Hand-over note, visit to a group of youth clubs

The clubs teach indoor flying in sports halls and want a small quadcopter flown through video goggles (FPV). Their present craft break weekly. We expect 500 a year.

What they need:
- 80 mm between diagonally opposite motors, the class their courses are set out for.
- Fits a 140 x 140 x 50 mm case compartment with the pack plugged in.
- At most 100 g at take-off, and full thrust of at least three times its weight.
- 0.09 h (5.4 minutes) of mixed flying, at a mean 34 W from 7.4 V.
- Flies on their own packs: two cells, 0.52 Ah, 60 x 17.6 x 13.8 mm, 28 g with plugs, XT30 power plug and three-pin balance plug.
- Carries their HD video set: a 30 mm square board with 3 mm holes on a 25.5 mm square, a camera with two screw tabs 16.8 mm apart, and a 5.8 GHz antenna. Their 2.4 GHz radios must work with it.
- Camera angle adjustable from 10 to 30 degrees upward with a hand tool.
- In level flight, a flat wall must not reach a propeller blade.
- Survives a 2 m fall onto a hall floor. A broken outer part is changed in 15 minutes with hand tools.
- Warns audibly, 10 m away, when the pack runs low.
- Dry, dusty halls, 5 to 35 °C.

Price: they'll pay about 320 euro without pack. That leaves 30 euro a craft for the mechanical parts made to our own drawings, with all one-off costs spread over the first year.

Our side: we assemble, solder and test in a small workshop. Outside suppliers can turn, mill, cast, mould plastics and rubber, print in resin, filament or powder, cut and bend sheet, rout laminates, and make and populate circuit boards. Motors, fasteners and radio parts come from catalogues.

## Design

**What the numbers ask for**

At 100 g, three times the weight is 2.9 N, or 0.74 N a rotor. I budget 74 g, so that small propellers suffice. The pack gives 0.52 Ah x 7.4 V = 3.85 Wh. With 80% of it used, 34 W lasts 0.09 h, so there is no energy to spare.

For crashes I set two load cases: 20 N at one motor, about 25 times the weight, and 5 N at one foot in a hard landing.

**Where the pack and propellers go**

The motors stand on a square of 56.6 mm. With 45 mm propellers, neighbouring tips pass 11.6 mm apart.

Propellers above the frame are the usual choice. Their discs then reach within 28.3 - 22.5 = 5.8 mm of the centreline, while the pack is 8.8 mm to each side, so it can't lie on top between them. Hung under the boards, it makes the craft too tall: 13.4 mm of motor and propeller, 2 of plate, 18 of boards and screws, 15.4 of pack and floor, and 4 of ground clearance make 52.8 mm.

So the motors hang under a flat plate and push. The pack lies on top and the boards hang in the middle. Thrust presses each propeller against its motor bell, not off the shaft.

The boards must fit between the discs. The 30 mm video board hangs level with the blades. Set square to the craft, its corners reach 20.3 mm toward the motors, but the blades start at 17.5 mm. Turned 45 degrees, its edges face the motors and clear the tips by 2.5 mm. A 50 mm propeller would leave no gap.

**A roof that is also the legs**

One moulded frame with four ducts would protect the blades better. It needs a mould over 100 mm wide, and spread over 500 craft that could take most of the 30 euro. I use two flat guards, cut without tooling, which slope down 28 degrees from the spine. Their outer edges stand at least 2.5 mm beyond the tips in plan. The slope brings the corners close to the floor, so a short soft foot completes each leg. Level guards on the plate would need legs 24 mm long.

**Plate and guards: glass-epoxy, 2 mm**

Carbon laminate 1.5 mm thick would be about as stiff and save some 6 g of 15. It costs more, and it conducts, while both aerials lie under the guards' ribs. I take glass-epoxy (FR4) for all three pieces, routed from one thickness of sheet. Inside corners are left round for the cutter.

Each arm is 3.6 mm wide and runs to the side screw of the boards. About 27 mm of it is free, so 20 N gives 20 x 27 / (3.6 x 2²/6) = 225 MPa, even without help from the brace. Full thrust of 0.72 N gives 8 MPa.

The guard's side rail is 2.5 mm wide. If it alone carried the landing load, its bending stress would be 5 x cos 28° x 38.5 / (2.5 x 2²/6) = 102 MPa.

**Parts that give, and parts that only hold**

Feet and battery loop must stretch, so they are moulded in TPU: 95 Shore A for the feet, 85 for the loop. The feet snap over the guards' corners. The loop is 0.7 mm too low for the pack and 0.4 mm too narrow at each side near the top. I estimate that it holds the pack with 26 N, still to be tested.

Front mount, rear mount, nut blocks, camera cradle and stack cover are small and intricate. They are sintered in PA12, which needs no moulds. The spacer between the boards is cut from 1.5 mm EPDM sheet, so that its cable eyes can open.

Left free in flight, the balance plug could catch a blade. A clip on the rear mount holds it behind the right post: the clip's floor fits between the plug's two ribs, and a 1 mm tongue above closes behind the plug with a 0.5 mm barb. To let the plug pass, the tongue is strained by 1.5 x 1 x 0.5 / 8.2² = 1.1%, which PA12 bears.

**Camera**

The cradle hangs between two cheeks of the front mount, 14 mm apart. Two M2 screws squeeze the cheeks against it, and friction holds the angle. Lugs stop it at 5 and 35 degrees.

**Rotors**

I buy balanced 1102 motors of 14,000 rpm per volt, with bearings, and propellers pressed on their 1.5 mm shafts. Two turn each way. The motor gives 0.68 mN m per ampere:

- Hover, 1.5 A: 1.0 mN m, against 2 lasting.
- Full throttle, 5.5 A: 3.7 mN m, against 4 peak. This is for bursts only.

At full throttle, at 54,000 rpm, I estimate 0.72 N a rotor. There is no gearing. The motor's M1.4 x 3.5 screws pass the 2 mm plate and use all 1.5 mm of thread in its foot.

**Power and wiring**

Bursts draw about 22 A. The socket takes 15 A lasting and 30 A peak, and feeds two 15 A fuses side by side. The socket sits on a link board under the tail, with a buzzer for the low-pack warning. The flight board carries the controller, receiver and four motor drives. Motor leads run under the arms, inside tape. The camera cable and antenna lead pass through the spacer's eyes. The video antenna is taped under the right guard, the receiver's under the left.

**Assembly and service**

1. Fit the two flush stack screws, then the camera with its mount.
2. Add the loop, rear mount and guards, with their feet already on.
3. Solder motors, link board and receiver aerial to the flight board on the bench, and put this loom on from below in one move.
4. Add nut blocks, spacer, video board and cover.
5. Tape the wires, press on the propellers, slide in the pack and snap its balance plug into the clip.

Feet pull off by hand. A motor is unsoldered from below once the video board and the spacer are off. The guards' side screws also carry the boards, which saves two screws, but changing a guard opens the stack.

**Check against the brief**

- Wheelbase: met, 80 mm.
- Case: met. About 126 mm long with the pack leads and the camera fully up, 120 wide, 41 high with the loop stretched.
- Mass: met before any strengthening, about 85 g: 59 of bought parts, 15 of glass-epoxy, and 11 of boards, mouldings, prints and wire. That is 11 g over my budget.
- Thrust: 4 x 0.72 = 2.9 N against 0.83 N of weight, or 3.5 times; to be tested.
- Flight time and 34 W: to be tested, with no margin; any mass added for the fall shortens the flight.
- Pack, video set and radio: the mechanical fits (pack 60 x 17.6 x 13.8 mm, board holes on a 25.5 mm square, camera tabs 16.8 mm apart) and the power plug are met, and the balance plug is clipped to the rear mount, clear of the blades; the clip's hold and the radio links are to be tested.
- Camera angle: met, 5 to 35 degrees.
- Wall: met in level flight. Nose up by more than about 16 degrees in braking, a blade can touch first. Above 20 degrees of tilt the lens stands up to 1.8 mm ahead of the guards, and at the tail the pack leads touch first. The lens would take the knock, so the guards' noses must be lengthened to reach beyond it. The blades are open from below, and through the guards' windows from above, and can cut fingers. Grilles would cost flight time that the pack can't give, so I set the controller to keep the motors dead until the pilot arms them at the radio with the throttle closed, and the instructions tell everyone to keep clear of an armed craft. That doesn't protect someone it flies into, so the hazard stays open: the clubs must be asked whether they can fly behind nets and with eye protection.
- 2 m fall: missed. Stopping at 25 times the weight takes 2000 / 25 = 80 mm, twice the craft's height. Guards, arms and feet must be resized from drop tests, which may add mass.
- 15-minute repair, warning at 10 m: to be tested.
- Dust and temperature: to be tested; the boards are open at the sides.
- Cost: not costed; quotes for 500 craft, moulds included, must be set against the 30 euro before release. Routed sheet, sintered mounts and cut rubber serve it; three small moulds work against it.
- The pack has no cut-off, which would drop the craft. A pilot who ignores the buzzer can ruin the pack, which can then catch fire when charged. From a voltage to be set by test, the controller therefore lowers the throttle until the craft lands, and doesn't restart on that pack. Left plugged in, the pack still drains, so the instructions say to unplug it after landing, and to scrap, not charge, a pack with either cell below 3 V.

**Open points**

Missing from the model below, and needed before release:

- fall strength: sections of guards, arms and feet that pass the drop tests, and their mass
- lens protection: guard noses that reach beyond the lens at full camera tilt

design.py (build123d, millimetres) builds the pieces and their assembly, and ends with product, the parts list, where each made piece names the folder of its shop programs. Its other words: bodies: what moves as one, the first standing still; joins: how the copies of a body hold; joints: a tree, each at 0 in the pose drawn; holds_by: the pair that keeps a setting, or hand, or load; stops: copies that meet at the end of a range; cables: drawn only; order: each copy with the way it comes from, and how far; show: about six seconds of the product at work; in_place: wound, tied or threaded where it sits; yearly: how many are made in a year; spec: the ratings, loads, sizes and flows of such a product; drives: what moves each axis; balances: it walks, flies, swims or balances. Part 1 of 2:

FILE: design.py
"""Indoor FPV quadcopter: 80 mm wheelbase, four pusher rotors under a roof of two guards, 2S. The nose points to -x."""
import math

from build123d import *


# ---- Layout
WHEELBASE = 80
MOTOR_XY = WHEELBASE / 2 / math.sqrt(2)
STACK_PITCH = 25.5  # standard whoop board pattern, M2, turned 45 degrees
STACK_R = STACK_PITCH / math.sqrt(2)
NOSE_X, NOSE_Y = -50.5, 13.8
FRONT_X, FRONT_Y = -28, 8.4
TAIL_X, TAIL_Y = 48.8, 15

# ---- Screws
M2, M2_CLEAR, M2_PRINTED, M2_PITCH = 2, 2.2, 2.4, 0.4
FLAT_D, FLAT_H, FLAT_RIM, FLAT_KEY, FLAT_SOCKET = 4, 1.2, 0.2, 1.3, 0.75  # DIN 7991 M2, 90 degrees
CAP_D, CAP_H, CAP_KEY = 3.8, 2, 1.5  # ISO 4762 M2
NUT_AF, NUT_H, THIN_NUT_H = 4, 1.6, 1  # ISO 4032 and ISO 4035 M2
INSERT_D, INSERT_L, INSERT_HOLE_L = 3, 4, 5
SHORT_SCREW_L, GUARD_SCREW_L, STACK_SCREW_L, SIDE_SCREW_L = 6, 16, 20, 26
M14, M14_CLEAR, M14_PITCH, M14_L, M14_HEAD_D, M14_HEAD_H = 1.4, 1.5, 0.3, 3.5, 2.5, 0.8
TAPPING_L, TAPPING_HEAD_D, TAPPING_HEAD_H, TAPPING_PILOT_D, TAPPING_PILOT_L = 5, 2.7, 1.16, 1.2, 4  # 1.4 pan head for plastics
CROSS_SPAN, CROSS_SLOT, CROSS_DEPTH = 1.4, 0.35, 0.55  # recess for a size 00 driver
LEAD_IN = 0.3

# ---- Main plate
PLATE_Z, PLATE_T = 22, 2
DECK_Z = PLATE_Z + PLATE_T
ARM_W, BRACE_W, BRACE_TAIL_Y = 3.6, 2, 13.6
RAIL_W, CROSS_W = 2.4, 3.6  # the cross bars lie under pack and mounts
RAIL_TAIL_Y, RAIL_NOSE_Y, RAIL_KINK_X, RAIL_FLARE_X = 7.8, 12.2, -38, STACK_R + 5
PAD_LOBE_R, PAD_HOLE_D = 1.9, 3.4
BOSS_R, TAIL_W, TAIL_HALF = 2.9, 5, 17.6
STACK_BOSS_R, STACK_SINK_D = 3.3, FLAT_D + 2 * FLAT_RIM  # the heads under the pack lie flush
TAIL_END = TAIL_X + TAIL_W / 2
ROUTER_R = 1

# ---- Guards: (x, distance down the slope, corner radius)
GUARD_T, GUARD_SLOPE, GUARD_Y, GUARD_Z = 2, 28, 12.4, 34
GUARD_HALF, GUARD_RAIL, RIB_W, NOTCH_S = 53.3, 2.5, 4.2, 1.9
KNEE_S, CORNER_X, CORNER_S, VEE_S = 29, 41.6, 52.2, 45.4
WINDOW_KNEE_S, WINDOW_CORNER_X, WINDOW_CORNER_S, WINDOW_VEE_S = 28.2, 40.2, 49.4, 43.2
GUARD_EDGE = [(-55.4, 8, 2), (-49.6, -2.9, 1.5), (-34, -2.9, 1.5), (-30.8, -7.8, 1.5), (-25.6, -7.8, 1.5), (-23.9, 0, 2),
              (-5.3, 0, 1), (-3.6, NOTCH_S, 1), (3.6, NOTCH_S, 1), (5.3, 0, 1), (50, 0, 2), (GUARD_HALF, 2.8, 2),
              (GUARD_HALF, KNEE_S, 3), (CORNER_X, CORNER_S, 3), (0, VEE_S, 12), (-CORNER_X, CORNER_S, 3), (-GUARD_HALF, KNEE_S, 3)]
WINDOW = [(8, GUARD_RAIL, 2), (3.9, 7.8, 2), (3.9, 11.5, 3), (RIB_W / 2, 18, 4), (RIB_W / 2, WINDOW_VEE_S, 4),
          (WINDOW_CORNER_X, WINDOW_CORNER_S, 1.5), (GUARD_HALF - GUARD_RAIL, WINDOW_KNEE_S, 2), (GUARD_HALF - GUARD_RAIL, 10.4, 1)]
REAR_WINDOW = WINDOW + [(48.6, 9.9, 1), (43, 4.7, 1), (42.8, GUARD_RAIL, 1)]
FRONT_WINDOW = [(-x, s, r) for x, s, r in WINDOW] + [(-46.2, 0.3, 1), (-32.4, 0.3, 1), (-31.2, GUARD_RAIL, 1)]
GUARD_SCREWS = [(FRONT_X, FRONT_Y), (0, STACK_R), (TAIL_X, TAIL_Y)]
SINK_D, SINK_DEPTH = 4.2, 0.4  # upright countersinks, sunk until their cones bear all round in the slope
SIN, COS, TAN = (f(math.radians(GUARD_SLOPE)) for f in (math.sin, math.cos, math.tan))

# ---- Feet
FOOT_X, FOOT_Y, FOOT_WALL, FOOT_SOLE = 40, 55.6, 1, 1.6
FOOT_GRIP, FOOT_BARB, BARB_LAND, BARB_RAMP = 0.05, 0.5, 0.4, 35
FOOT_WAY = (0.6, 0.8)  # a foot goes on and off this way, in the guard's plane
CORNER_OUT = [(0, VEE_S), (CORNER_X, CORNER_S, 3), (GUARD_HALF, KNEE_S)]
CORNER_IN = [(GUARD_HALF - GUARD_RAIL, WINDOW_KNEE_S), (WINDOW_CORNER_X, WINDOW_CORNER_S, 1.5), (RIB_W / 2, WINDOW_VEE_S)]
FOOT_EDGE = [(35.7, 47.6, 0.3), (35.7, 52.4, 0.6), (42.2, 53.6, 3.5), (44.9, 48.3, 0.6), (40.7, 46.2, 0.3), (39.6, 48.2, 1)]
FIN_T, FIN_ROOT, FIN_TIP, FIN_BEND_R, FIN_TIP_R = 2, 3.8, 1.3, 6, 0.4

# ---- Battery and its loop
PACK_L, PACK_W, PACK_H, PACK_R, PACK_X = 60, 17.6, 13.8, 2, -24.4
LOOP_W, LOOP_WALL, LOOP_SHELF_Z, NOTCH_PLAY, LOOP_BEVEL = 5.7, 1.6, 32.6, 0.4, (1.3, 15, 0.6)
LOOP_GRIP, LOOP_PINCH, LOOP_PLAY, LOOP_LEAD_IN = 0.7, 0.4, 0.5, 0.6  # the pack lifts the roof and spreads the walls' tops; low down it has play
PAD_D, PAD_TOP_D, PAD_H = 6.4, 5.4, 1.6  # rubber bumpers over the stack screws, level with the loop's floor
PACK_Z = DECK_Z + PAD_H
LOOP_HALF, LOOP_TOP = PACK_W / 2 - LOOP_PINCH + LOOP_WALL, PACK_Z + PACK_H - LOOP_GRIP + LOOP_WALL
LOOP_WINDOW = (11.2, 15.2, LOOP_WALL, 4.8)  # y from, y to, z from, z to

# ---- Front and rear mounts
PORTAL_W, PORTAL_IN, PORTAL_OUT, PORTAL_CLEAR, PORTAL_R = 5.2, 5.4, 11.4, 9, 2
PIVOT_X, PIVOT_Z, CHEEK_Y, CHEEK_T = -44.1, 26.8, 7, 3
LUG_X, LUG_W, LUG_T = -50.1, 4.8, 2
CHEEK = [(-52.5, 0, 0), (-40, 0, 1), (-35.5, 0.7, 1), (-33.2, 3.5, 1), (FRONT_X, 5, 0), (FRONT_X, 8.5, 0), (-31, 8.5, 1), (-36, 6, 2),
         (-47, 6, 1.5), (-49.5, LUG_T, 0), (-52.5, LUG_T, 0)]
CHEEK_HOLE_D, CHEEK_HOLE_AT = 1.2, (-40.7, 3.4)
POST_FRONT, POST_HALF, POST_WEB, POST_FOOT, POST_R, POST_PLAY, TIE_H = 3.4, 3.1, 1.2, 2.5, 1, 0.3, 1.3
POST_BACK = TAIL_W / 2 + POST_PLAY + POST_WEB
TRAP_AF, TRAP_DEPTH = NUT_AF + 0.3, 1.4
CLIP_W, CLIP_WALL, CLIP_TONGUE, CLIP_BARB, CLIP_ROOT = 3.6, 1.5, 1, 0.5, 3  # holds the balance plug, between its ribs
CLIP_X = POST_BACK + POST_PLAY + CLIP_WALL  # the plug's front end, from the guard screws

# ---- Camera, about its pivot, looking along -x
CAMERA_TILT, TILT_RANGE = 18, (5, 35)
TUBE_PITCH, TOP_TUBE_R, LOW_TUBE_R, LOW_TUBE_HOLE, EAR_W = 16, 2.7, 2.3, 1.7, 3
CRADLE_FRONT, CRADLE_BACK, CRADLE_CHIN_R, CRADLE_PLAY, CRADLE_SEAM = -4.3, 3, 1.9, 0.15, (0.5, 0.3)
CRADLE_HALF = CHEEK_Y - CRADLE_PLAY
CRADLE = [(CRADLE_BACK, -1, 0.5), (CRADLE_BACK, -13.5, 0.5), (0, -TUBE_PITCH - CRADLE_CHIN_R, 1), (-2, -17, 1), (CRADLE_FRONT, -13.5, 2),
          (CRADLE_FRONT, -2.5, 2), (-2, 1.5, 1), (2, 1.5, 1)]
LENS_Z, LENS_D, LENS_FRONT, LENS_GLASS_D, LENS_PLAY = -TUBE_PITCH / 2, 9, -7.5, 6, 0.2
HOLDER_W, HOLDER_H, HOLDER_FRONT, HOLDER_PLAY = 10.6, 10, -1.5, 0.25
SENSOR_X, SENSOR_T, SENSOR_W, SENSOR_H = 4.8, 1, 13, 13.8
SENSOR_PLUG, SENSOR_PLUG_Z = (1.6, 11, 3.4), LENS_Z + SENSOR_H / 2 - 2
TAB_PITCH, TAB_D, TAB_ROOT = 16.8, 3.6, 6  # the holder's two screw tabs
TAB_ZS = [LENS_Z - TAB_PITCH / 2, LENS_Z + TAB_PITCH / 2]
STOP_L, STOP_W, STOP_H = 5, 1.5, 2.8  # a lug under each cheek; the two slopes of its roof meet the cheek at the ends of the tilt
TILT_MIDDLE, TILT_HALF = sum(TILT_RANGE) / 2, math.radians(TILT_RANGE[1] - TILT_RANGE[0]) / 2
STOP_DROP, STOP_FALL = (PIVOT_Z - DECK_Z) / math.cos(TILT_HALF), STOP_L / 2 * math.tan(TILT_HALF)

# ---- Stack
VIDEO_SIDE, STACK_HOLE_D, GROMMET_D = 30, 3, 4.5
FC_SIDE, FC_Z, FC_T = 30.5, 16.7, 1
SPACER_Z, SPACER_T, SPACER_RIM = 13.3, 1.5, 2.2
EYE_R, EYE_D, EYE_HOLE, EYE_SLIT, EYE_NECK = 23.2, 4.8, 1.8, 0.6, 3
VIDEO_Z, VIDEO_T, SHIELD_H = 11, 1, 2.8
COVER_Z, COVER_SIDE, COVER_T, COVER_RIB_H, COVER_RIB_W, COVER_BOSS_Z, COVER_BOSS_D = 6, 30.5, 1.1, 0.6, 1.6, 8, 4.8
COVER_WINDOW, COVER_WINDOW_AT, COVER_WINDOW_R, COVER_NOOK_R = 8.8, 6.7, 1.5, 1
COVER_R = (COVER_SIDE - STACK_PITCH) / 2
STACK_HOLES = [(sx * STACK_PITCH / 2, sy * STACK_PITCH / 2) for sx in (-1, 1) for sy in (-1, 1)]
# Solder pads of the flight board, in its own axes
PHASE_PITCH, PHASE_PAD_X, PHASE_PAD_R, PHASE_HOLE_D = 5.6, 2.1, 14.1, 0.8
SUPPLY_PADS, SUPPLY_HOLE_D = {"plus": (9.6, -11.6), "minus": (11.6, -9.6)}, 1.6
BUZZER_PADS = [(8.8, -5.9), (8.8, -4.5)]
VIDEO_X, VIDEO_PITCH = 4.5, 1.25
VIDEO_PADS = [(VIDEO_X + (k - 1.5) * VIDEO_PITCH, 7.4) for k in range(4)]
AERIAL_PAD = (-9.4, -11.2)
VIDEO_SOCKET = (VIDEO_X, -10, 6, 3, 2)  # x, y, width, depth, height
VIDEO_CONNECTOR, VIDEO_CONTACTS, VIDEO_CONTACT_PITCH = (-6, 7, 7, 5, 2.6), 6, 0.9
VIDEO_EDGE_PARTS = [(2.7, -13.5, 2.2, 2.4, 1.8), (0.4, -13.6, 0.8, 1.6, 0.9), (-0.8, -13.6, 0.8, 1.6, 0.9)]  # bind button and capacitors
VIDEO_PARTS = [(-6, -5.5, 11, 10, 1.2), (6, 4, 6, 4, 1), (-7, 12.9, 5, 2, 1.8), (12.9, 7, 2, 2.6, 1.8)]  # processor, regulator and sockets

# ---- Link board, socket and buzzer
LINK_T, LINK_FRONT, LINK_HALF, LINK_BEVEL = 1.2, 21.3, 7, 2
LINK_Z = PLATE_Z - LINK_T
XT30_X, XT30_PITCH, XT30_W, XT30_H, XT30_BACK, XT30_MOUTH = 37.6, 5, 9.9, 5.2, 4, 13.1  # Amass XT30PW-M
XT30_PIN_D, XT30_PIN_HOLE, XT30_LUG_X, XT30_LUG_Y, XT30_LUG_D, XT30_LUG_HOLE = 1.7, 1.9, 10, 5.5, 0.8, 1
XT30_WALL, XT30_DEPTH, XT30_CONTACT_D = 0.6, 6, 2
PLUG_L, PLUG_SLEEVE_D, PLUG_SLEEVE_L = 3.8, 3.3, 6.5
XT30_Z = LINK_Z - XT30_H / 2
BALANCE_SIZE, BALANCE_PITCH = (7.7, 9.8, 4.2), 2.5  # JST XH, 3 pins
BALANCE_AT = (TAIL_X + CLIP_X + BALANCE_SIZE[0] / 2, TAIL_Y, 18)
BUZZER_X, BUZZER_D, BUZZER_H, BUZZER_PITCH, BUZZER_PIN_D, BUZZER_PIN_HOLE, BUZZER_PORT = 29, 9, 5.5, 4, 0.6, 0.9, 1.6
LINK_WIRE_X, LINK_WIRE_Y = 35.4, 5.3
LINK_SIGNAL_X, LINK_SIGNAL_YS = 23.2, (2.8, 4)
PIN_PROUD = 0.6

# ---- Motor 1102, bought balanced, from its mounting face toward the propeller
FOOT_PCD, BASE_T, BASE_R, BASE_LOBE_R, BASE_NOOK_R = 6.6, 1.5, 3.3, 1.5, 1.3
BASE_STEP_D, BASE_TUBE_D = 5.1, 4.7
STATOR_Z, STATOR_H, STATOR_D, YOKE_D, TEETH, TOOTH_W, SHOE_T, SLOT_GAP = 4.3, 2, 11, 6, 9, 0.9, 0.4, 0.7
BASE_H = STATOR_Z + STATOR_H
COIL_W, COIL_H, COIL_IN, COIL_OUT = 2.1, 3.6, 3.15, 5
TERMINAL_D, TERMINAL_T = 8.4, 0.8
TERMINAL_Z = STATOR_Z - (COIL_H - STATOR_H) / 2 - TERMINAL_T
SHAFT_D, SHAFT_FROM, SHAFT_TO, SHAFT_TIP, SHAFT_PLAY, CLIP_D, CLIP_T = 1.5, -1, 13, 0.15, 0.04, 2.8, 0.4
BELL_D, BELL_RIM, BELL_BAND, BELL_FLOOR, BELL_TOP, BELL_SEAT_D, BELL_HUB_D, BELL_EDGE = 14, 4, 7.5, 7.3, 8.8, 4.6, 3, 0.3
BELL_WINDOW_IN, BELL_WINDOW_OUT, WIDE_SPOKE, NARROW_SPOKE, BELL_WINDOW_R = 2.8, 6, 1.4, 0.8, 0.65
RING_D, RING_BORE, RING_H = 13.3, 12.5, 2.8
MAGNETS, MAGNET_T, MAGNET_H, MAGNET_GAP = 12, 0.6, 2.2, 0.5

# ---- Propeller, bought: (radius, trailing edge y, leading edge y, trailing edge z, leading edge z, thickness) of the clockwise blade
PROP_D, BLADES, HUB_D, HUB_H, HUB_DRAFT, HUB_GRIP = 45, 3, 4.4, 4.6, 0.5, 0.01
BLADE = [(1.2, 1, -1.2, 1.2, 3.4, 1.3), (3.7, 1, -2.9, 1.2, 3.8, 1.15), (6.7, 1.2, -5.2, 1.3, 4.1, 0.9), (10.5, 1.4, -6.5, 1.2, 3.7, 0.75),
         (15, 1.9, -6.1, 1.2, 2.9, 0.65), (19, 2.6, -4.4, 1.4, 2.6, 0.6), (23, 3.8, -1.4, 1.8, 2.5, 0.5)]
BLADE_LAND, BLADE_BEVEL, CAMBER, TIP_SWEEP = 0.25, 0.8, 0.04, 9
PROP_Z = PLATE_Z - BELL_TOP - HUB_H

# ---- Wires, tape and antenna
LEAD_D, SUPPLY_D, SIGNAL_D, COAX_D, CAMERA_CABLE_D, PACK_LEAD_D, BALANCE_LEAD_D = 0.8, 1.6, 0.6, 0.8, 1.1, 2.2, 1.2
LEAD_PITCH, LOOP_ANGLES = LEAD_D + 0.1, range(0, 181, 30)
TAPE_W, TAPE_T, ARM_TAPE_AT, RIB_TAPES = 7, 0.25, 18.5, (21.7, 35.6)
ANTENNA_D, ANTENNA_FROM, ANTENNA_TO, BALUN_D, BALUN_L = 3.3, 19, 53, 4.8, 6.5
AERIAL_FROM, AERIAL_L = 18, 28.5  # a quarter wave at 2.4 GHz, in its insulation


def guard_top(y):
    """Height of a guard's upper face, y from the spine."""
    return GUARD_Z - (y - GUARD_Y) * TAN


def guard_seat(y):
    """Height of a guard's underside above the main plate, y from the spine."""
    return guard_top(y) - GUARD_T / COS - DECK_Z


def guard_place(side):
    """Where the upper face of the left (-1) or right (1) guard lies."""
    return Pos(0, side * GUARD_Y, GUARD_Z) * Rot(-side * GUARD_SLOPE, 0, 0)


def outline(corners):
    """A flat face through corners (x, y) or (x, y, radius)."""
    points = [c[:2] for c in corners]
    turn = sum(a[0] * b[1] - a[1] * b[0] for a, b in zip(points, points[1:] + points[:1]))
    with BuildSketch() as face:
        Polygon(*(points if turn > 0 else points[::-1]), align=None)
        for x, y, *radius in corners:
            if radius and radius[0]:
                fillet(face.vertices().sort_by_distance((x, y, 0))[0], radius[0])
    return face.sketch


def both_sides(half):
    """The corners of a shape that is symmetric about its second axis."""
    return half + [(-c[0], *c[1:]) for c in reversed(half)]


def turned(profile):
    """A solid of revolution about z from corners (radius, z)."""
    with BuildPart() as part:
        revolve(Plane.XZ * outline(profile), Axis.Z)
    return part.part


def make_sleeve(outer, bore, height):
    with BuildPart() as sleeve:
        with BuildSketch():
            Circle(outer / 2)
            Circle(bore / 2, mode=Mode.SUBTRACT)
        extrude(amount=height)
    return sleeve.part


# ======== Frame

MOTORS = [(-1, -1), (-1, 1), (1, 1), (1, -1)]  # front left, front right, rear right, rear left
LOBES = (60, 180, 300)


def arm_place(sx, sy):
    """At a motor's centre, with x along its arm toward the stack."""
    return Pos(sx * MOTOR_XY, sy * MOTOR_XY) * Rot(0, 0, math.degrees(math.atan2(sy * (STACK_R - MOTOR_XY), -sx * MOTOR_XY)))


def motor_screw_places():
    return [arm_place(*m) * Rot(0, 0, a) * Pos(FOOT_PCD / 2, 0) for m in MOTORS for a in LOBES]


def plate_screw_places():
    return [(x, side * y) for x, y in GUARD_SCREWS + [(NOSE_X, NOSE_Y)] for side in (-1, 1)]


def plate_sink_places():
    return [(side * STACK_R, 0, PLATE_T) for side in (-1, 1)]


def make_main_plate():
    """Spine, arms and braces in one piece."""
    motor_front, motor_rear, rail_kink = (-MOTOR_XY, MOTOR_XY), (MOTOR_XY, MOTOR_XY), (RAIL_KINK_X, RAIL_NOSE_Y)
    bars = [((0, STACK_R), motor_front, ARM_W), ((0, STACK_R), motor_rear, ARM_W),
            (motor_front, (NOSE_X, NOSE_Y), BRACE_W), (motor_rear, (TAIL_X, BRACE_TAIL_Y), BRACE_W)]
    rail = [(TAIL_X, RAIL_TAIL_Y), (RAIL_FLARE_X, RAIL_TAIL_Y), rail_kink, (NOSE_X, RAIL_NOSE_Y)]
    tip = FOOT_PCD / 2 + 2 * PAD_LOBE_R
    pad = outline([(tip * math.cos(math.radians(a)), tip * math.sin(math.radians(a)), PAD_LOBE_R) for a in LOBES])
    with BuildPart() as plate:
        with BuildSketch() as plan:
            for side in (-1, 1):
                for a, b, width in bars:
                    start, end = Vector(a[0], side * a[1]), Vector(b[0], side * b[1])
                    with Locations((start + end) / 2):
                        Rectangle((end - start).length, width, rotation=math.degrees(math.atan2((end - start).Y, (end - start).X)))
                add(outline([(x, side * (y + RAIL_W / 2)) for x, y in rail] + [(x, side * (y - RAIL_W / 2)) for x, y in reversed(rail)]))
            # Cross bars under the loop, the stack screws, the front mount and the rear mount
            SlotCenterToCenter(2 * STACK_R, LOOP_W, rotation=90)
            with Locations((STACK_R, 0)):
                Rectangle(CROSS_W, 2 * RAIL_TAIL_Y)
            with Locations((-STACK_R, 0)):
                Rectangle(CROSS_W, 2 * (RAIL_NOSE_Y - RAIL_W / 2))
            with Locations((-STACK_R, 0), (STACK_R, 0)):
                Circle(STACK_BOSS_R)
            with Locations((FRONT_X, 0)):
                Rectangle(PORTAL_W, 2 * PORTAL_OUT)
            with Locations((TAIL_X, 0)):
                RectangleRounded(TAIL_W, 2 * TAIL_HALF, POST_R)
            with Locations((TAIL_END - RAIL_W, 0)):  # room for the power socket's solder lugs
                Rectangle(TAIL_W, 2 * RAIL_TAIL_Y - RAIL_W, align=(Align.MAX, Align.CENTER), mode=Mode.SUBTRACT)
            # Motor pads
            with Locations(*[arm_place(*m) for m in MOTORS]):
                add(pad)
            with Locations((NOSE_X, -NOSE_Y), (NOSE_X, NOSE_Y)):
                Circle(BOSS_R)
            offset(amount=ROUTER_R)  # out and back: the router leaves every inside corner round
            offset(amount=-ROUTER_R)
            with Locations(*plate_screw_places()):
                Circle(M2_CLEAR / 2, mode=Mode.SUBTRACT)
            with Locations(*motor_screw_places()):  # 3 x M1.4 on 6.6: the foot of an 11xx motor
                Circle(M14_CLEAR / 2, mode=Mode.SUBTRACT)
            with Locations(*[arm_place(*m) for m in MOTORS]):
                Circle(PAD_HOLE_D / 2, mode=Mode.SUBTRACT)
        extrude(amount=PLATE_T)
        with Locations(*plate_sink_places()):
            CounterSinkHole(M2_CLEAR / 2, STACK_SINK_D / 2, counter_sink_angle=90)
    return plate.part


def guard_plan(side):
    """A guard's outline and windows, flat."""
    with BuildSketch() as plan:
        add(outline([(x, side * s, r) for x, s, r in GUARD_EDGE]))
        for window in (FRONT_WINDOW, REAR_WINDOW):
            add(outline([(x, side * s, r) for x, s, r in window]), mode=Mode.SUBTRACT)
    return plan.sketch


def guard_sink_places(side):
    """The rims of a guard's countersinks, with z upright in the craft."""
    return [Pos(x, side * (y - GUARD_Y) / COS, GUARD_T) * Rot(side * GUARD_SLOPE, 0, 0) * Pos(0, 0, -SINK_DEPTH) for x, y in GUARD_SCREWS]


def make_guard(side):
    """Bumper and landing leg."""
    with BuildPart() as guard:
        extrude(guard_plan(side), amount=GUARD_T, dir=(0, 0, 1))
        with Locations(*guard_sink_places(side)):
            CounterSinkHole(M2_CLEAR / 2, SINK_D / 2, 2 * GUARD_T, counter_sink_angle=90)
    return guard.part


def make_left_guard():
    return make_guard(-1)


def make_right_guard():
    return make_guard(1)


def foot_slope():
    """The guard's upper face, seen from the tip of foot A."""
    return Plane(Pos(-FOOT_X, -FOOT_Y) * guard_place(1))


def make_foot_a():
    """Rear right and front left: a soft shoe that snaps over the guard's corner, on a fin."""
    slope, window = foot_slope(), outline(CORNER_IN + [(RIB_W / 2, WINDOW_KNEE_S)])
    root_z = guard_top(FOOT_Y) - (GUARD_T + FOOT_SOLE / 2) / COS
    with BuildPart() as foot:
        with BuildSketch(slope.offset(FOOT_WALL)):
            add(outline(FOOT_EDGE))
        extrude(amount=-FOOT_WALL - GUARD_T - FOOT_SOLE)
        with BuildSketch(Plane.YZ):
            add(outline([(-FIN_ROOT / 2, root_z + FIN_ROOT / 2 * TAN), (FIN_ROOT / 2, root_z - FIN_ROOT / 2 * TAN), (FIN_TIP, root_z / 2, FIN_BEND_R),
                         (FIN_TIP / 2, 0, FIN_TIP_R), (-FIN_TIP / 2, 0, FIN_TIP_R)]))
        extrude(amount=FIN_T / 2, both=True)
        with BuildSketch(slope.offset(-FOOT_GRIP)):  # the rails' room, a little thinner than they are
            add(outline(CORNER_OUT + CORNER_IN))
        extrude(amount=2 * FOOT_GRIP - GUARD_T, mode=Mode.SUBTRACT)
        with BuildSketch(slope.offset(-FOOT_BARB)):  # the mouth, between the barbs of both lips
            add(window)
            offset(amount=BARB_LAND)
        extrude(amount=2 * FOOT_BARB - GUARD_T, mode=Mode.SUBTRACT)
        with BuildSketch(slope.offset(-FOOT_BARB)):  # the barbs' lead-ins
            add(window)
            offset(amount=-BARB_LAND)
        lead_in = extrude(amount=FOOT_BARB - FOOT_GRIP, taper=90 - BARB_RAMP, mode=Mode.SUBTRACT)
        mirror(lead_in, slope.offset(-GUARD_T / 2), mode=Mode.SUBTRACT)
    return foot.part


def make_foot_b():
    """Rear left and front right."""
    with BuildPart() as foot:
        add(mirror(make_foot_a(), Plane.XZ, mode=Mode.PRIVATE))
    return foot.part


def make_battery_loop():
    """Stretches round the pack and carries the guards' middles."""
    end, shelf, top = STACK_R + LOOP_W / 2, LOOP_SHELF_Z - DECK_Z, LOOP_TOP - DECK_Z
    stop_y = GUARD_Y + NOTCH_S * COS - GUARD_T * SIN - NOTCH_PLAY
    half = [(end, 0), (end, guard_seat(end), 0.4), (stop_y, guard_seat(stop_y)), (stop_y + (shelf - guard_seat(stop_y)) * TAN, shelf, 0.3),
            (LOOP_HALF + LOOP_PINCH, shelf, 0.5), (LOOP_HALF, top, 1.5)]
    y0, y1, z0, z1 = LOOP_WINDOW
    run, width, drop = LOOP_BEVEL
    with BuildPart() as loop:
        with BuildSketch(Plane.YZ):
            add(outline(both_sides(half)))
            add(outline(both_sides([(PACK_W / 2 + LOOP_PLAY, PAD_H, 1.2), (PACK_W / 2 - LOOP_PINCH, top - LOOP_WALL, 1.5)])), mode=Mode.SUBTRACT)
        extrude(amount=LOOP_W / 2, both=True)
        chamfer([edge for mouth in loop.faces().filter_by(Axis.X) for edge in mouth.inner_wires().edges()], LOOP_LEAD_IN)
        with BuildSketch(Plane.YZ):
            with Locations(*[(side * (y0 + y1) / 2, (z0 + z1) / 2) for side in (-1, 1)]):
                RectangleRounded(y1 - y0, z1 - z0, 1)
        extrude(amount=LOOP_W / 2, both=True, mode=Mode.SUBTRACT)
        with BuildSketch(Plane.XZ):  # the bevel on the roof's rear edge
            add(outline([(LOOP_W / 2 - run, top), (LOOP_W / 2, top), (LOOP_W / 2, top - drop)]))
        extrude(amount=width / 2, both=True, mode=Mode.SUBTRACT)
        with Locations((0, -STACK_R), (0, STACK_R)):
            Hole(M2_PRINTED / 2)
    return loop.part


def make_front_mount():
    """A portal under the guards' ears, with two cheeks that reach forward to the camera. Its origin lies between the guard screws."""
    portal = [(PORTAL_OUT, 0), (PORTAL_OUT, guard_seat(PORTAL_OUT), 0.4), (PORTAL_IN, guard_seat(PORTAL_IN), 0.5)]
    with BuildPart() as mount:
        with BuildSketch(Plane.YZ):
            add(outline(both_sides(portal)))
            RectangleRounded(2 * PORTAL_IN, 2 * PORTAL_CLEAR, PORTAL_R, mode=Mode.SUBTRACT)
        extrude(amount=PORTAL_W / 2, both=True)
        for side in (-1, 1):
            with BuildSketch(Plane.XZ.offset(side * (CHEEK_Y + CHEEK_T / 2))):
                add(outline([(x - FRONT_X, z, r) for x, z, r in CHEEK]))
                with Locations((PIVOT_X - FRONT_X, PIVOT_Z - DECK_Z)):
                    Circle(M2_CLEAR / 2, mode=Mode.SUBTRACT)
                with Locations((CHEEK_HOLE_AT[0] - FRONT_X, CHEEK_HOLE_AT[1])):
                    Circle(CHEEK_HOLE_D / 2, mode=Mode.SUBTRACT)
            extrude(amount=CHEEK_T / 2, both=True)
            with BuildSketch():
                with Locations((NOSE_X - FRONT_X, side * NOSE_Y)):
                    Circle(BOSS_R)
                with Locations((LUG_X - FRONT_X, side * (NOSE_Y + CHEEK_Y) / 2)):
                    Rectangle(LUG_W, NOSE_Y - CHEEK_Y)
            extrude(amount=LUG_T)
        with Locations(*[(x - FRONT_X, side * y) for x, y in ((FRONT_X, FRONT_Y), (NOSE_X, NOSE_Y)) for side in (-1, 1)]):
            Hole(M2_PRINTED / 2)
    return mount.part


def make_rear_mount():
    """Two posts on a tie bar, which stand on the plate's tail and carry the guards' rear corners. A clip behind the right one holds the balance plug."""
    y0, y1 = TAIL_Y - POST_HALF, TAIL_Y + POST_HALF
    root, front, end = POST_BACK - POST_R, CLIP_X - CLIP_WALL, CLIP_X + BALANCE_SIZE[0]
    low, high = BALANCE_AT[2] - DECK_Z - BALANCE_SIZE[2] / 2, BALANCE_AT[2] - DECK_Z + BALANCE_SIZE[2] / 2
    clip = [(root, 0), (front, 0), (front, low - CLIP_WALL), (end, low - CLIP_WALL), (end, low), (CLIP_X, low), (CLIP_X, high), (end, high),
            (end + CLIP_BARB, high - CLIP_BARB), (end + 3 * CLIP_BARB, high + CLIP_BARB), (end + 3 * CLIP_BARB, high + CLIP_TONGUE),
            (CLIP_X, high + CLIP_TONGUE, 1), (CLIP_X, CLIP_ROOT), (root, CLIP_ROOT)]
    with BuildPart() as mount:
        with BuildSketch(Plane.YZ.offset(-POST_FRONT)):
            for side in (-1, 1):
                add(outline([(side * y0, 0), (side * y1, 0), (side * y1, guard_seat(y1)), (side * y0, guard_seat(y0))]))
        extrude(amount=POST_FRONT + POST_BACK)
        fillet(mount.edges().filter_by(Axis.Z), POST_R)
        with Locations((TAIL_W / 2, 0, 0)):
            Box(RAIL_W, 2 * TAIL_Y, TIE_H, align=(Align.MAX, Align.CENTER, Align.MIN))
        with BuildSketch(Plane.XZ.offset(-TAIL_Y)):
            add(outline(clip))
        extrude(amount=CLIP_W / 2, both=True)
        with Locations((0, -TAIL_Y), (0, TAIL_Y)):
            Hole(M2_PRINTED / 2)
    return mount.part


def make_nut_block():
    """The foot of a tail post, under the link board: it traps the guard's nut, and its web behind board and plate keeps it from turning."""
    with BuildPart() as block:
        with BuildSketch():
            with Locations((-POST_FRONT, 0)):
                RectangleRounded(POST_FRONT + POST_BACK, 2 * POST_HALF, POST_R, align=(Align.MIN, Align.CENTER))
        extrude(amount=POST_FOOT + LINK_T + PLATE_T - POST_PLAY)
        with Locations((POST_BACK - POST_WEB, 0, POST_FOOT)):
            Box(2 * POST_BACK, 2 * POST_HALF, 2 * PLATE_T, align=(Align.MAX, Align.CENTER, Align.MIN), mode=Mode.SUBTRACT)
        chamfer(block.faces().sort_by(Axis.Z)[-1].edges().sort_by(Axis.X)[0], LEAD_IN)
        with BuildSketch():
            RegularPolygon(TRAP_AF / 2, 6, major_radius=False)
        extrude(amount=TRAP_DEPTH, mode=Mode.SUBTRACT)
        chamfer(block.faces().sort_by(Axis.Z)[0].inner_wires().edges(), LEAD_IN)
        Hole(M2_PRINTED / 2)
    return block.part


# ======== Camera

def make_camera_cradle():
    """Hangs by its upper tube between the front mount's cheeks, 14 apart, which the pivot screws draw in. The camera is screwed to its back."""
    with BuildPart() as cradle:
        with BuildSketch(Plane.XZ):
            add(outline(CRADLE))
            Circle(TOP_TUBE_R)
            with Locations((0, -TUBE_PITCH)):
                Circle(CRADLE_CHIN_R)
        extrude(amount=CRADLE_HALF, both=True)
        chamfer(cradle.faces().filter_by(Axis.Y).edges(), LEAD_IN)
        for side in (-1, 1):
            with BuildSketch(Plane.XZ.offset(side * CHEEK_Y)):
                with Locations(Rot(0, 0, TILT_MIDDLE) * Pos(0, -STOP_DROP)):
                    add(outline([(0, 0), (-STOP_L / 2, -STOP_FALL), (-STOP_L / 2, -STOP_H), (STOP_L / 2, -STOP_H), (STOP_L / 2, -STOP_FALL)]))
            extrude(amount=STOP_W, both=True)
        with Locations(*[(0, side * (CRADLE_HALF - EAR_W / 2), -TUBE_PITCH) for side in (-1, 1)]):
            Cylinder(LOW_TUBE_R, EAR_W, rotation=(90, 0, 0))
            Cylinder(LOW_TUBE_HOLE / 2, EAR_W, rotation=(90, 0, 0), mode=Mode.SUBTRACT)
        with Locations(*[(CRADLE_BACK, 0, z) for z in TAB_ZS]):
            Cylinder(TAB_D / 2, CRADLE_BACK, rotation=(0, 90, 0), align=(Align.CENTER, Align.CENTER, Align.MAX))
            Cylinder(TAPPING_PILOT_D / 2, 2 * TAPPING_PILOT_L, rotation=(0, 90, 0), mode=Mode.SUBTRACT)
        with Locations(*[(0, side * CRADLE_HALF, 0) for side in (-1, 1)]):
            Cylinder(INSERT_D / 2, 2 * INSERT_HOLE_L, rotation=(90, 0, 0), mode=Mode.SUBTRACT)
        with Locations((HOLDER_FRONT - HOLDER_PLAY, 0, LENS_Z)):
            Box(2 * SENSOR_X, HOLDER_W + 2 * HOLDER_PLAY, HOLDER_H + 2 * HOLDER_PLAY, align=(Align.MIN, Align.CENTER, Align.CENTER), mode=Mode.SUBTRACT)
            Cylinder(LENS_D / 2 + LENS_PLAY, -2 * CRADLE_FRONT, rotation=(0, 90, 0), mode=Mode.SUBTRACT)
        with Locations(*[(0, side * CRADLE_HALF, LENS_Z) for side in (-1, 1)]):  # the seam across each side
            Box(-4 * CRADLE_FRONT, 2 * CRADLE_SEAM[1], CRADLE_SEAM[0], mode=Mode.SUBTRACT)
    return cradle.part


def make_camera():
    """Lens barrel and holder, with a screw tab above and below."""
    with BuildPart() as camera:
        with BuildSketch(Plane.YZ.offset(LENS_FRONT)):
            with Locations((0, LENS_Z)):
                Circle(LENS_D / 2)
        extrude(amount=HOLDER_FRONT - LENS_FRONT)
        chamfer(camera.edges().sort_by(Axis.X)[0], 0.5)
        with Locations((HOLDER_FRONT, 0, LENS_Z)):
            Box(SENSOR_X - HOLDER_FRONT, HOLDER_W, HOLDER_H, align=(Align.MIN, Align.CENTER, Align.CENTER))
        with BuildSketch(Plane.YZ.offset(CRADLE_BACK)):
            with Locations((0, LENS_Z)):
                SlotCenterToCenter(TAB_PITCH, TAB_D, rotation=90)
                add(outline(both_sides([(TAB_D / 2, -TAB_PITCH / 2), (TAB_ROOT / 2, -HOLDER_H / 2), (TAB_ROOT / 2, HOLDER_H / 2), (TAB_D / 2, TAB_PITCH / 2)])))
            with Locations(*[(0, z) for z in TAB_ZS]):
                Circle(M14_CLEAR / 2, mode=Mode.SUBTRACT)
        extrude(amount=SENSOR_X - CRADLE_BACK)
        with Locations((LENS_FRONT, 0, LENS_Z)):
            Cylinder(LENS_GLASS_D / 2, 2, rotation=(0, 90, 0), mode=Mode.SUBTRACT)
    return camera.part


def make_camera_lens():
    """The front glass."""
    with BuildPart() as lens:
        with Locations((LENS_FRONT + 0.5, 0, LENS_Z)):
            Cylinder(LENS_GLASS_D / 2, 1, rotation=(0, 90, 0))
        fillet(lens.edges().sort_by(Axis.X)[0], 0.7)
    return lens.part


def make_camera_board():
    """The bare sensor board at the back."""
    with BuildPart() as board:
        with BuildSketch(Plane.YZ.offset(SENSOR_X)):
            with Locations((0, LENS_Z)):
                RectangleRounded(SENSOR_W, SENSOR_H, 0.8)
        extrude(amount=SENSOR_T)
        with Locations((SENSOR_X + SENSOR_T, 0, LENS_Z - 4.5)):
            with GridLocations(0, 3.6, 1, 3):
                Box(0.5, 2.2, 2.2, align=(Align.MIN, Align.CENTER, Align.CENTER))
    return board.part


def make_camera_socket():
    """The metal shell of the cable's socket, on the sensor board, with its row of contacts and its latch bar."""
    depth, width, height = SENSOR_PLUG
    with BuildPart() as socket:
        with Locations((SENSOR_X + SENSOR_T, 0, SENSOR_PLUG_Z)):
            Box(depth, width, height, align=(Align.MIN, Align.CENTER, Align.CENTER))
        with BuildSketch(Plane.YZ.offset(SENSOR_X + SENSOR_T + depth)):
            with Locations((0, SENSOR_PLUG_Z - height / 4)):
                with GridLocations(0.7, 0, 12, 1):
                    Rectangle(0.35, 0.8)
            with Locations((0, SENSOR_PLUG_Z + height / 4)):
                Rectangle(width - 2, 0.4)
        extrude(amount=-0.4, mode=Mode.SUBTRACT)
    return socket.part


# ======== Stack

def stack_plan(side):
    """A square board with the four holes of the 25.5 mm pattern."""
    with BuildSketch() as plan:
        RectangleRounded(side, side, (side - STACK_PITCH) / 2)
        with Locations(*STACK_HOLES):
            Circle(STACK_HOLE_D / 2, mode=Mode.SUBTRACT)
    return plan.sketch


def phase_hole_places():
    """Three plated holes along each edge, for the leads of the motor that it faces."""
    return [Rot(0, 0, 90 * n) * Pos(k * PHASE_PITCH + PHASE_PAD_X, PHASE_PAD_R) for n in range(4) for k in (-1, 0, 1)]


def make_flight_board():
    with BuildPart() as board:
        with BuildSketch():
            add(stack_plan(FC_SIDE))
            with Locations(*SUPPLY_PADS.values()):
                Circle(SUPPLY_HOLE_D / 2, mode=Mode.SUBTRACT)
            with Locations(*phase_hole_places()):
                Circle(PHASE_HOLE_D / 2, mode=Mode.SUBTRACT)
        extrude(amount=FC_T)
    return board.part


def make_video_board():
    x, y, width, depth, height = VIDEO_SOCKET
    with BuildPart() as board:
        extrude(stack_plan(VIDEO_SIDE), amount=VIDEO_T)
        with Locations((x, y, VIDEO_T)):
            Box(width, depth, height, align=(Align.CENTER, Align.CENTER, Align.MIN))
        for x, y, length, width, height in [*VIDEO_PARTS, *VIDEO_EDGE_PARTS, VIDEO_CONNECTOR]:
            with Locations((x, y, 0)):
                Box(length, width, height, align=(Align.CENTER, Align.CENTER, Align.MAX))
        x, y, _, width, height = VIDEO_CONNECTOR
        with Locations((x, y, -height)):
            with GridLocations(VIDEO_CONTACT_PITCH, 0, VIDEO_CONTACTS, 1):
                Box(VIDEO_CONTACT_PITCH / 2, width - 1.5, 0.8, mode=Mode.SUBTRACT)
    return board.part


def make_video_shield():
    """The radio's can, with the shell of the service socket at the edge."""
    with BuildPart() as shield:
        with BuildSketch():
            with Locations((6.5, -4.5)):
                RectangleRounded(10, 11, 1)
            with Locations((7, -12.4)):
                Rectangle(5, 5)
        extrude(amount=-SHIELD_H)
        with Locations((7, -VIDEO_SIDE / 2, -SHIELD_H / 2)):
            Box(4.2, 6, 1.8, mode=Mode.SUBTRACT)
    return shield.part


def make_grommet(below, neck, above):
    r, waist = GROMMET_D / 2, STACK_HOLE_D / 2
    top = below + neck + above
    return turned([(M2 / 2, 0), (r, 0, 0.5), (r, below, 0.3), (waist, below), (waist, below + neck), (r, below + neck, 0.3), (r, top, 0.5), (M2 / 2, top)])


def make_flight_grommet():
    return make_grommet(FC_Z - SPACER_Z - SPACER_T, FC_T, PLATE_Z - NUT_H - FC_Z - FC_T)


def make_video_grommet():
    return make_grommet(VIDEO_Z - COVER_BOSS_Z, VIDEO_T, SPACER_Z - VIDEO_Z - VIDEO_T)


def make_stack_spacer():
    """Parts the two boards, and leads camera cable and antenna lead through its soft eyes."""
    with BuildPart() as spacer:
        with BuildSketch():
            RectangleRounded(COVER_SIDE, COVER_SIDE, COVER_R)
            RectangleRounded(COVER_SIDE - 2 * SPACER_RIM, COVER_SIDE - 2 * SPACER_RIM, COVER_NOOK_R, mode=Mode.SUBTRACT)
            with Locations(*STACK_HOLES):
                Circle(COVER_BOSS_D / 2)
            for angle in (45, 135):
                with Locations(Rot(0, 0, angle) * Pos(EYE_R, 0)):
                    with Locations((-EYE_NECK / 2, 0)):
                        SlotCenterToCenter(EYE_NECK, EYE_D)
                    Circle(EYE_HOLE / 2, mode=Mode.SUBTRACT)
                    Rectangle(EYE_D, EYE_SLIT, align=(Align.MIN, Align.CENTER), mode=Mode.SUBTRACT)
            with Locations(*STACK_HOLES):
                Circle(M2_CLEAR / 2, mode=Mode.SUBTRACT)
        extrude(amount=SPACER_T)
    return spacer.part


def make_stack_cover():
    """Guards the video board from below. Printed TPU, here PA12"""
    bay = (COVER_SIDE - 3 * COVER_RIB_W) / 2
    with BuildPart() as cover:
        with BuildSketch():
            RectangleRounded(COVER_SIDE, COVER_SIDE, COVER_R)
        extrude(amount=COVER_RIB_H + COVER_T)
        with BuildSketch():  # four bays leave a rim and crossed ribs
            with GridLocations(bay + COVER_RIB_W, bay + COVER_RIB_W, 2, 2):
                RectangleRounded(bay, bay, COVER_NOOK_R)
        extrude(amount=COVER_RIB_H, mode=Mode.SUBTRACT)
        with Locations(*STACK_HOLES):
            Cylinder(COVER_BOSS_D / 2, COVER_BOSS_Z - COVER_Z, align=(Align.CENTER, Align.CENTER, Align.MIN))
            Hole(M2_PRINTED / 2)
        with BuildSketch():
            with GridLocations(2 * COVER_WINDOW_AT, 2 * COVER_WINDOW_AT, 2, 2):
                RectangleRounded(COVER_WINDOW, COVER_WINDOW, COVER_WINDOW_R)
        extrude(amount=COVER_RIB_H + COVER_T, mode=Mode.SUBTRACT)
    return cover.part


# ======== Power

LINK_EDGE = [(TAIL_END, TAIL_HALF, POST_R), (TAIL_END - TAIL_W, TAIL_HALF, POST_R), (TAIL_END - TAIL_W, LINK_HALF + LINK_BEVEL, 1),
             (TAIL_END - TAIL_W - LINK_BEVEL, LINK_HALF, 1), (LINK_FRONT + LINK_BEVEL, LINK_HALF, 1), (LINK_FRONT, LINK_HALF - LINK_BEVEL, 1)]
LINK_HOLES = [(x, side * y, d) for side in (-1, 1) for x, y, d in
              [(TAIL_X, TAIL_Y, M2_CLEAR), (XT30_X, XT30_PITCH / 2, XT30_PIN_HOLE), (XT30_X + XT30_LUG_X, XT30_LUG_Y, XT30_LUG_HOLE),
               (BUZZER_X, BUZZER_PITCH / 2, BUZZER_PIN_HOLE), (LINK_WIRE_X, LINK_WIRE_Y, SUPPLY_HOLE_D)]]


def make_link_board():
    """Its origin is the socket's: midway between the two power pins."""
    with BuildPart() as board:
        with BuildSketch():
            add(outline([(x - XT30_X, y, r) for x, y, r in LINK_EDGE] + [(x - XT30_X, -y, r) for x, y, r in reversed(LINK_EDGE)]))
            for x, y, d in LINK_HOLES:
                with Locations((x - XT30_X, y)):
                    Circle(d / 2, mode=Mode.SUBTRACT)
        extrude(amount=LINK_T)
    return board.part


def make_power_socket():
    """Amass XT30PW-M housing; it hangs under z = 0 and opens toward +x."""
    with BuildPart() as socket:
        with BuildSketch(Plane.YZ.offset(XT30_BACK)):
            with Locations((0, -XT30_H / 2)):
                RectangleRounded(XT30_W, XT30_H, 0.6)
        extrude(amount=XT30_MOUTH - XT30_BACK)
        with Locations(*[(XT30_LUG_X, side * XT30_LUG_Y, 0) for side in (-1, 1)]):
            Box(3, 2, 3, align=(Align.CENTER, Align.CENTER, Align.MAX))
            Cylinder(XT30_LUG_D / 2, LINK_T + PIN_PROUD, align=(Align.CENTER, Align.CENTER, Align.MIN))
            Cylinder(XT30_LUG_D / 2, 3.4, align=(Align.CENTER, Align.CENTER, Align.MAX))
        with Locations((XT30_MOUTH, 0, -XT30_H / 2)):
            Box(2 * XT30_DEPTH, XT30_W - 2 * XT30_WALL, XT30_H - 2 * XT30_WALL, mode=Mode.SUBTRACT)
            with Locations((0, -XT30_PITCH / 2, 0), (0, XT30_PITCH / 2, 0)):
                Cylinder(XT30_CONTACT_D / 2, 2 * XT30_MOUTH, rotation=(0, 90, 0), mode=Mode.SUBTRACT)
    return socket.part


def make_socket_contact():
    """One gilt pin, bent up into the board."""
    with BuildPart() as contact:
        with BuildSketch(Plane.YZ.offset(-XT30_CONTACT_D / 2)):
            with Locations((0, -XT30_H / 2)):
                Circle(XT30_CONTACT_D / 2)
        extrude(amount=XT30_MOUTH - 0.5)
        fillet(contact.edges().filter_by(GeomType.CIRCLE), 0.5)
        with Locations((0.3, 0, -XT30_H / 2)):
            Cylinder(XT30_CONTACT_D / 2 + 0.4, 2.4, rotation=(0, 90, 0), align=(Align.CENTER, Align.CENTER, Align.MIN))
        with Locations((0, 0, -XT30_H / 2)):
            Cylinder(XT30_PIN_D / 2, XT30_H / 2 + LINK_T + PIN_PROUD, align=(Align.CENTER, Align.CENTER, Align.MIN))
    return contact.part


def make_buzzer():
    with BuildPart() as buzzer:
        Cylinder(BUZZER_D / 2, BUZZER_H, align=(Align.CENTER, Align.CENTER, Align.MAX))
        fillet(buzzer.edges().sort_by(Axis.Z)[0], 0.4)
        with Locations((0, 0, -BUZZER_H)):
            Cylinder(BUZZER_PORT / 2, 3, mode=Mode.SUBTRACT)
        with Locations((0, -BUZZER_PITCH / 2, 0), (0, BUZZER_PITCH / 2, 0)):
            Cylinder(BUZZER_PIN_D / 2, LINK_T + PIN_PROUD, align=(Align.CENTER, Align.CENTER, Align.MIN))
    return buzzer.part


def make_battery():
    with BuildPart() as pack:
        with BuildSketch(Plane.YZ):
            RectangleRounded(PACK_W, PACK_H, PACK_R)
        extrude(amount=PACK_L)
        fillet(pack.faces().filter_by(Axis.X).edges(), 1.2)
    return pack.part


def make_battery_pad():
    """Its adhesive face lies on z = 0."""
    return turned([(0, 0), (PAD_D / 2, 0), (PAD_TOP_D / 2, -PAD_H), (0, -PAD_H)])


def make_battery_plug():
    """Amass XT30U-F, from the socket's mouth, with the tongue that goes into it."""
    with BuildPart() as plug:
        with BuildSketch(Plane.YZ):
            RectangleRounded(XT30_W + 0.3, XT30_H - 0.1, 0.8)
        extrude(amount=PLUG_L)
        Box(XT30_DEPTH - 0.2, XT30_W - 2 * XT30_WALL - 0.1, XT30_H - 2 * XT30_WALL - 0.1, align=(Align.MAX, Align.CENTER, Align.CENTER))
        with Locations((PLUG_L / 2, 0, -XT30_H / 2), (PLUG_L / 2, 0, XT30_H / 2)):  # finger grips
            Box(PLUG_L - 1.6, XT30_W - 2, 0.7, mode=Mode.SUBTRACT)
        with Locations((0, -XT30_PITCH / 2, 0), (0, XT30_PITCH / 2, 0)):
            Cylinder(XT30_CONTACT_D / 2, XT30_DEPTH, rotation=(0, 90, 0), align=(Align.CENTER, Align.CENTER, Align.MAX), mode=Mode.SUBTRACT)
    return plug.part


def make_lead_sleeve():
    with BuildPart() as sleeve:
        Cylinder(PLUG_SLEEVE_D / 2, PLUG_SLEEVE_L, rotation=(0, 90, 0), align=(Align.CENTER, Align.CENTER, Align.MIN))
        chamfer(sleeve.edges().sort_by(Axis.X)[-1], 0.4)
    return sleeve.part


def make_balance_plug():
    length, width, height = BALANCE_SIZE
    with BuildPart() as plug:
        Box(length, width - 1.6, height)
        with Locations((length / 2, 0, 0)):
            Box(1, width, height, align=(Align.MAX, Align.CENTER, Align.CENTER))
        with Locations(*[(0, side * BALANCE_PITCH, -height / 2) for side in (-1, 1)]):
            Box(length, 0.8, 1.2)
        with Locations((-length / 2, 0, 0)):
            with GridLocations(0, BALANCE_PITCH, 1, 3):
                Box(4, 1, 1, mode=Mode.SUBTRACT)
    return plug.part


# ======== Motor

def base_plan():
    """The three-lobed foot."""
    with BuildSketch() as plan:
        Circle(BASE_R)
        with PolarLocations(FOOT_PCD / 2, len(LOBES), LOBES[0]):
            Circle(BASE_LOBE_R)
        offset(amount=BASE_NOOK_R)
        offset(amount=-BASE_NOOK_R)
    return plan.sketch


def make_motor_base():
    with BuildPart() as base:
        extrude(base_plan(), amount=BASE_T)
        add(turned([(0, 0), (BASE_STEP_D / 2, 0), (BASE_STEP_D / 2, STATOR_Z), (BASE_TUBE_D / 2, STATOR_Z), (BASE_TUBE_D / 2, BASE_H), (0, BASE_H)]))
        Hole(SHAFT_D / 2 + SHAFT_PLAY)
        with PolarLocations(FOOT_PCD / 2, len(LOBES), LOBES[0]):
            Cylinder(M14 / 2, BASE_T, align=(Align.CENTER, Align.CENTER, Align.MIN), mode=Mode.SUBTRACT)
    return base.part


def make_stator():
    """The stack of 0.2 mm laminations: nine teeth with shoes."""
    with BuildPart() as stator:
        with BuildSketch():
            Circle(STATOR_D / 2)
            Circle(STATOR_D / 2 - SHOE_T, mode=Mode.SUBTRACT)
            with PolarLocations(STATOR_D / 2, TEETH, 180 / TEETH):
                Rectangle(4 * SHOE_T, SLOT_GAP, mode=Mode.SUBTRACT)
            with PolarLocations(0, TEETH):
                Rectangle(STATOR_D / 2 - SHOE_T / 2, TOOTH_W, align=(Align.MIN, Align.CENTER))
            Circle(YOKE_D / 2)
            Circle(BASE_TUBE_D / 2, mode=Mode.SUBTRACT)
        extrude(amount=STATOR_H)
    return stator.part

def make_winding():
    """Nine coils, and the ring of wires that joins them."""
    with BuildPart() as winding:
        for k in range(TEETH):
            with BuildSketch(Plane.YZ.rotated((0, 0, 360 / TEETH * k)).offset(COIL_IN)):
                with Locations((0, STATOR_H / 2)):
                    RectangleRounded(COIL_W, COIL_H, COIL_W / 2 - 0.1)
                    Rectangle(TOOTH_W, STATOR_H, mode=Mode.SUBTRACT)
            extrude(amount=COIL_OUT - COIL_IN - 0.1)
        with Locations((0, 0, -0.6)):
            add(make_sleeve(2 * COIL_IN + 0.8, YOKE_D - 0.4, 0.4))
    return winding.part


def bell_windows():
    """Six windows, between three wide and three narrow spokes."""
    with BuildSketch() as windows:
        Circle(BELL_WINDOW_OUT)
        Circle(BELL_WINDOW_IN, mode=Mode.SUBTRACT)
        for start, width in ((0, WIDE_SPOKE), (60, NARROW_SPOKE)):
            with PolarLocations(0, 3, start):
                Rectangle(BELL_D, width, align=(Align.MIN, Align.CENTER), mode=Mode.SUBTRACT)
        fillet(windows.vertices(), BELL_WINDOW_R)
    return windows.sketch


def make_motor_bell():
    r, hub, hole = BELL_D / 2, BELL_HUB_D / 2, SHAFT_D / 2
    with BuildPart() as bell:
        add(turned([(hole, BASE_H + SHAFT_PLAY), (hub, BASE_H + SHAFT_PLAY), (hub, BELL_FLOOR), (RING_BORE / 2, BELL_FLOOR), (RING_BORE / 2, BELL_RIM + RING_H),
                    (RING_D / 2, BELL_RIM + RING_H), (RING_D / 2, BELL_RIM), (r, BELL_RIM), (r, BELL_BAND), (r - BELL_EDGE, BELL_BAND + BELL_EDGE),
                    (BELL_SEAT_D / 2, BELL_TOP), (hole, BELL_TOP)]))
        extrude(Plane.XY.offset(BELL_FLOOR) * bell_windows(), amount=BELL_TOP - BELL_FLOOR, mode=Mode.SUBTRACT)
    return bell.part


def make_flux_ring():
    """With its twelve magnets."""
    with BuildPart() as ring:
        add(make_sleeve(RING_D, RING_BORE, RING_H))
        with BuildSketch(Plane.XY.offset((RING_H - MAGNET_H) / 2)):
            Circle(RING_BORE / 2)
            Circle(RING_BORE / 2 - MAGNET_T, mode=Mode.SUBTRACT)
            with PolarLocations(RING_BORE / 2, MAGNETS):
                Rectangle(4 * MAGNET_T, MAGNET_GAP, mode=Mode.SUBTRACT)
        extrude(amount=MAGNET_H)
    return ring.part


def make_motor_shaft():
    """With its clip, which turns in the plate's hole."""
    r, clip = SHAFT_D / 2, CLIP_D / 2
    return turned([(0, SHAFT_FROM), (r, SHAFT_FROM), (r, -SHAFT_PLAY - CLIP_T), (clip, -SHAFT_PLAY - CLIP_T), (clip, -SHAFT_PLAY), (r, -SHAFT_PLAY),
                   (r, SHAFT_TO - 2 * SHAFT_TIP), (r - SHAFT_TIP, SHAFT_TO), (0, SHAFT_TO)])


# ======== Propeller

def camber_line(station, beyond=0.0):
    """Trailing edge, crown and leading edge of a blade's section, carried on by beyond at both ends."""
    r, y0, y1, z0, z1, _ = station
    tail, nose = Vector(r, y0, z0), Vector(r, y1, z1)
    crown = (tail + nose) / 2 + Vector(0, 0, CAMBER * (nose - tail).length)
    return tail + (tail - crown).normalized() * beyond, crown, nose + (nose - crown).normalized() * beyond


def make_blade():
    """An even cambered wall, bevelled to a narrow land at both edges."""
    sections = []
    for station in BLADE:
        land, thick = Vector(0, 0, BLADE_LAND / 2), Vector(0, 0, station[-1] / 2)
        (tail, crown, nose), (aft, _, fore) = camber_line(station), camber_line(station, -BLADE_BEVEL)
        with BuildLine() as section:
            ThreePointArc(aft + thick, crown + thick, fore + thick)
            Polyline(fore + thick, nose + land, nose - land, fore - thick)
            ThreePointArc(fore - thick, crown - thick, aft - thick)
            Polyline(aft - thick, tail - land, tail + land, aft + thick)
        sections.append(Face(section.wire()))
    with BuildPart() as blade:
        loft(sections)
        Cylinder(PROP_D / 2, 4 * HUB_H, mode=Mode.INTERSECT)
    return blade.part


def make_propeller_cw():
    """Turns clockwise seen from above; the hub's top bears on the bell. Its bore grips the standard 1.5 mm shaft."""
    bore = (SHAFT_D - HUB_GRIP) / 2
    with BuildPart() as propeller:
        Cone(HUB_D / 2, HUB_D / 2 - HUB_H * math.tan(math.radians(HUB_DRAFT)), HUB_H, align=(Align.CENTER, Align.CENTER, Align.MIN))
        with PolarLocations(0, BLADES):
            add(make_blade())
        add(turned([(0, 0), (bore, 0), (bore, HUB_H - LEAD_IN), (bore + LEAD_IN, HUB_H), (0, HUB_H)]), mode=Mode.SUBTRACT)
    return propeller.part


def make_propeller_ccw():
    with BuildPart() as propeller:
        add(mirror(make_propeller_cw(), Plane.XZ, mode=Mode.PRIVATE))
    return propeller.part


# ======== Tape, antenna and fasteners

def make_tape(width, thick, load_w, load_h):
    """A turn of tape along x round a bar whose top is z = 0, and round what is laid under it."""
    room = outline(both_sides([(width / 2, 0), (width / 2, -thick), (load_w / 2, -thick - load_h, min(load_w, load_h) / 3)]))
    with BuildPart() as tape:
        with BuildSketch(Plane.YZ):
            add(room)
            offset(amount=TAPE_T)
            add(room, mode=Mode.SUBTRACT)
        extrude(amount=TAPE_W / 2, both=True)
    return tape.part


def make_rod(d, length):
    """An antenna, along y."""
    with BuildPart() as rod:
        Cylinder(d / 2, length, rotation=(-90, 0, 0), align=(Align.CENTER, Align.CENTER, Align.MIN))
        fillet(rod.edges().filter_by(GeomType.CIRCLE), d / 8)
    return rod.part


def make_video_antenna():
    """Its balun lies on the rib, between the two tapes, and keeps the radiating end clear of the guard."""
    with BuildPart() as antenna:
        add(make_rod(ANTENNA_D, ANTENNA_TO - ANTENNA_FROM))
        with Locations((0, sum(RIB_TAPES) / 2 - BALUN_L / 2 - ANTENNA_FROM, 0)):
            add(make_rod(BALUN_D, BALUN_L))
    return antenna.part


def make_receiver_aerial():
    return make_rod(COAX_D, AERIAL_L)


def shank(d, length):
    """The corners of a screw's chamfered tip."""
    return [(0, -length), (0.38 * d, -length), (d / 2, 0.12 * d - length)]


def make_socket_screw(corners, key, depth):
    with BuildPart() as screw:
        add(turned(corners))
        with BuildSketch(Plane.XY.offset(corners[-1][1])):
            RegularPolygon(key / 2, 6, major_radius=False)
        extrude(amount=-depth, mode=Mode.SUBTRACT)
    return screw.part


def make_cap_screw(length):
    """The head bears on z = 0."""
    return make_socket_screw(shank(M2, length) + [(M2 / 2, 0), (CAP_D / 2, 0), (CAP_D / 2, CAP_H, 0.2), (0, CAP_H)], CAP_KEY, CAP_H / 2)


def make_countersunk_screw(length):
    """The head's top lies on z = 0."""
    return make_socket_screw(shank(M2, length) + [(M2 / 2, -FLAT_H), (FLAT_D / 2, -FLAT_RIM), (FLAT_D / 2, 0), (0, 0)], FLAT_KEY, FLAT_SOCKET)


def make_pan_screw(length, head_d, head_h):
    """Size 1.4 with a cross recess; the head bears on z = 0."""
    with BuildPart() as screw:
        add(turned(shank(M14, length) + [(M14 / 2, 0), (head_d / 2, 0), (head_d / 2, head_h, 0.45 * head_h), (0, head_h)]))
        with BuildSketch(Plane.XY.offset(head_h)):
            Rectangle(CROSS_SPAN, CROSS_SLOT)
            Rectangle(CROSS_SLOT, CROSS_SPAN)
        extrude(amount=-CROSS_DEPTH, mode=Mode.SUBTRACT)
    return screw.part


def make_insert():
    return turned([(M2 / 2, 0), (M2 / 2, -INSERT_L), (INSERT_D / 2, -INSERT_L), (INSERT_D / 2, 0)])
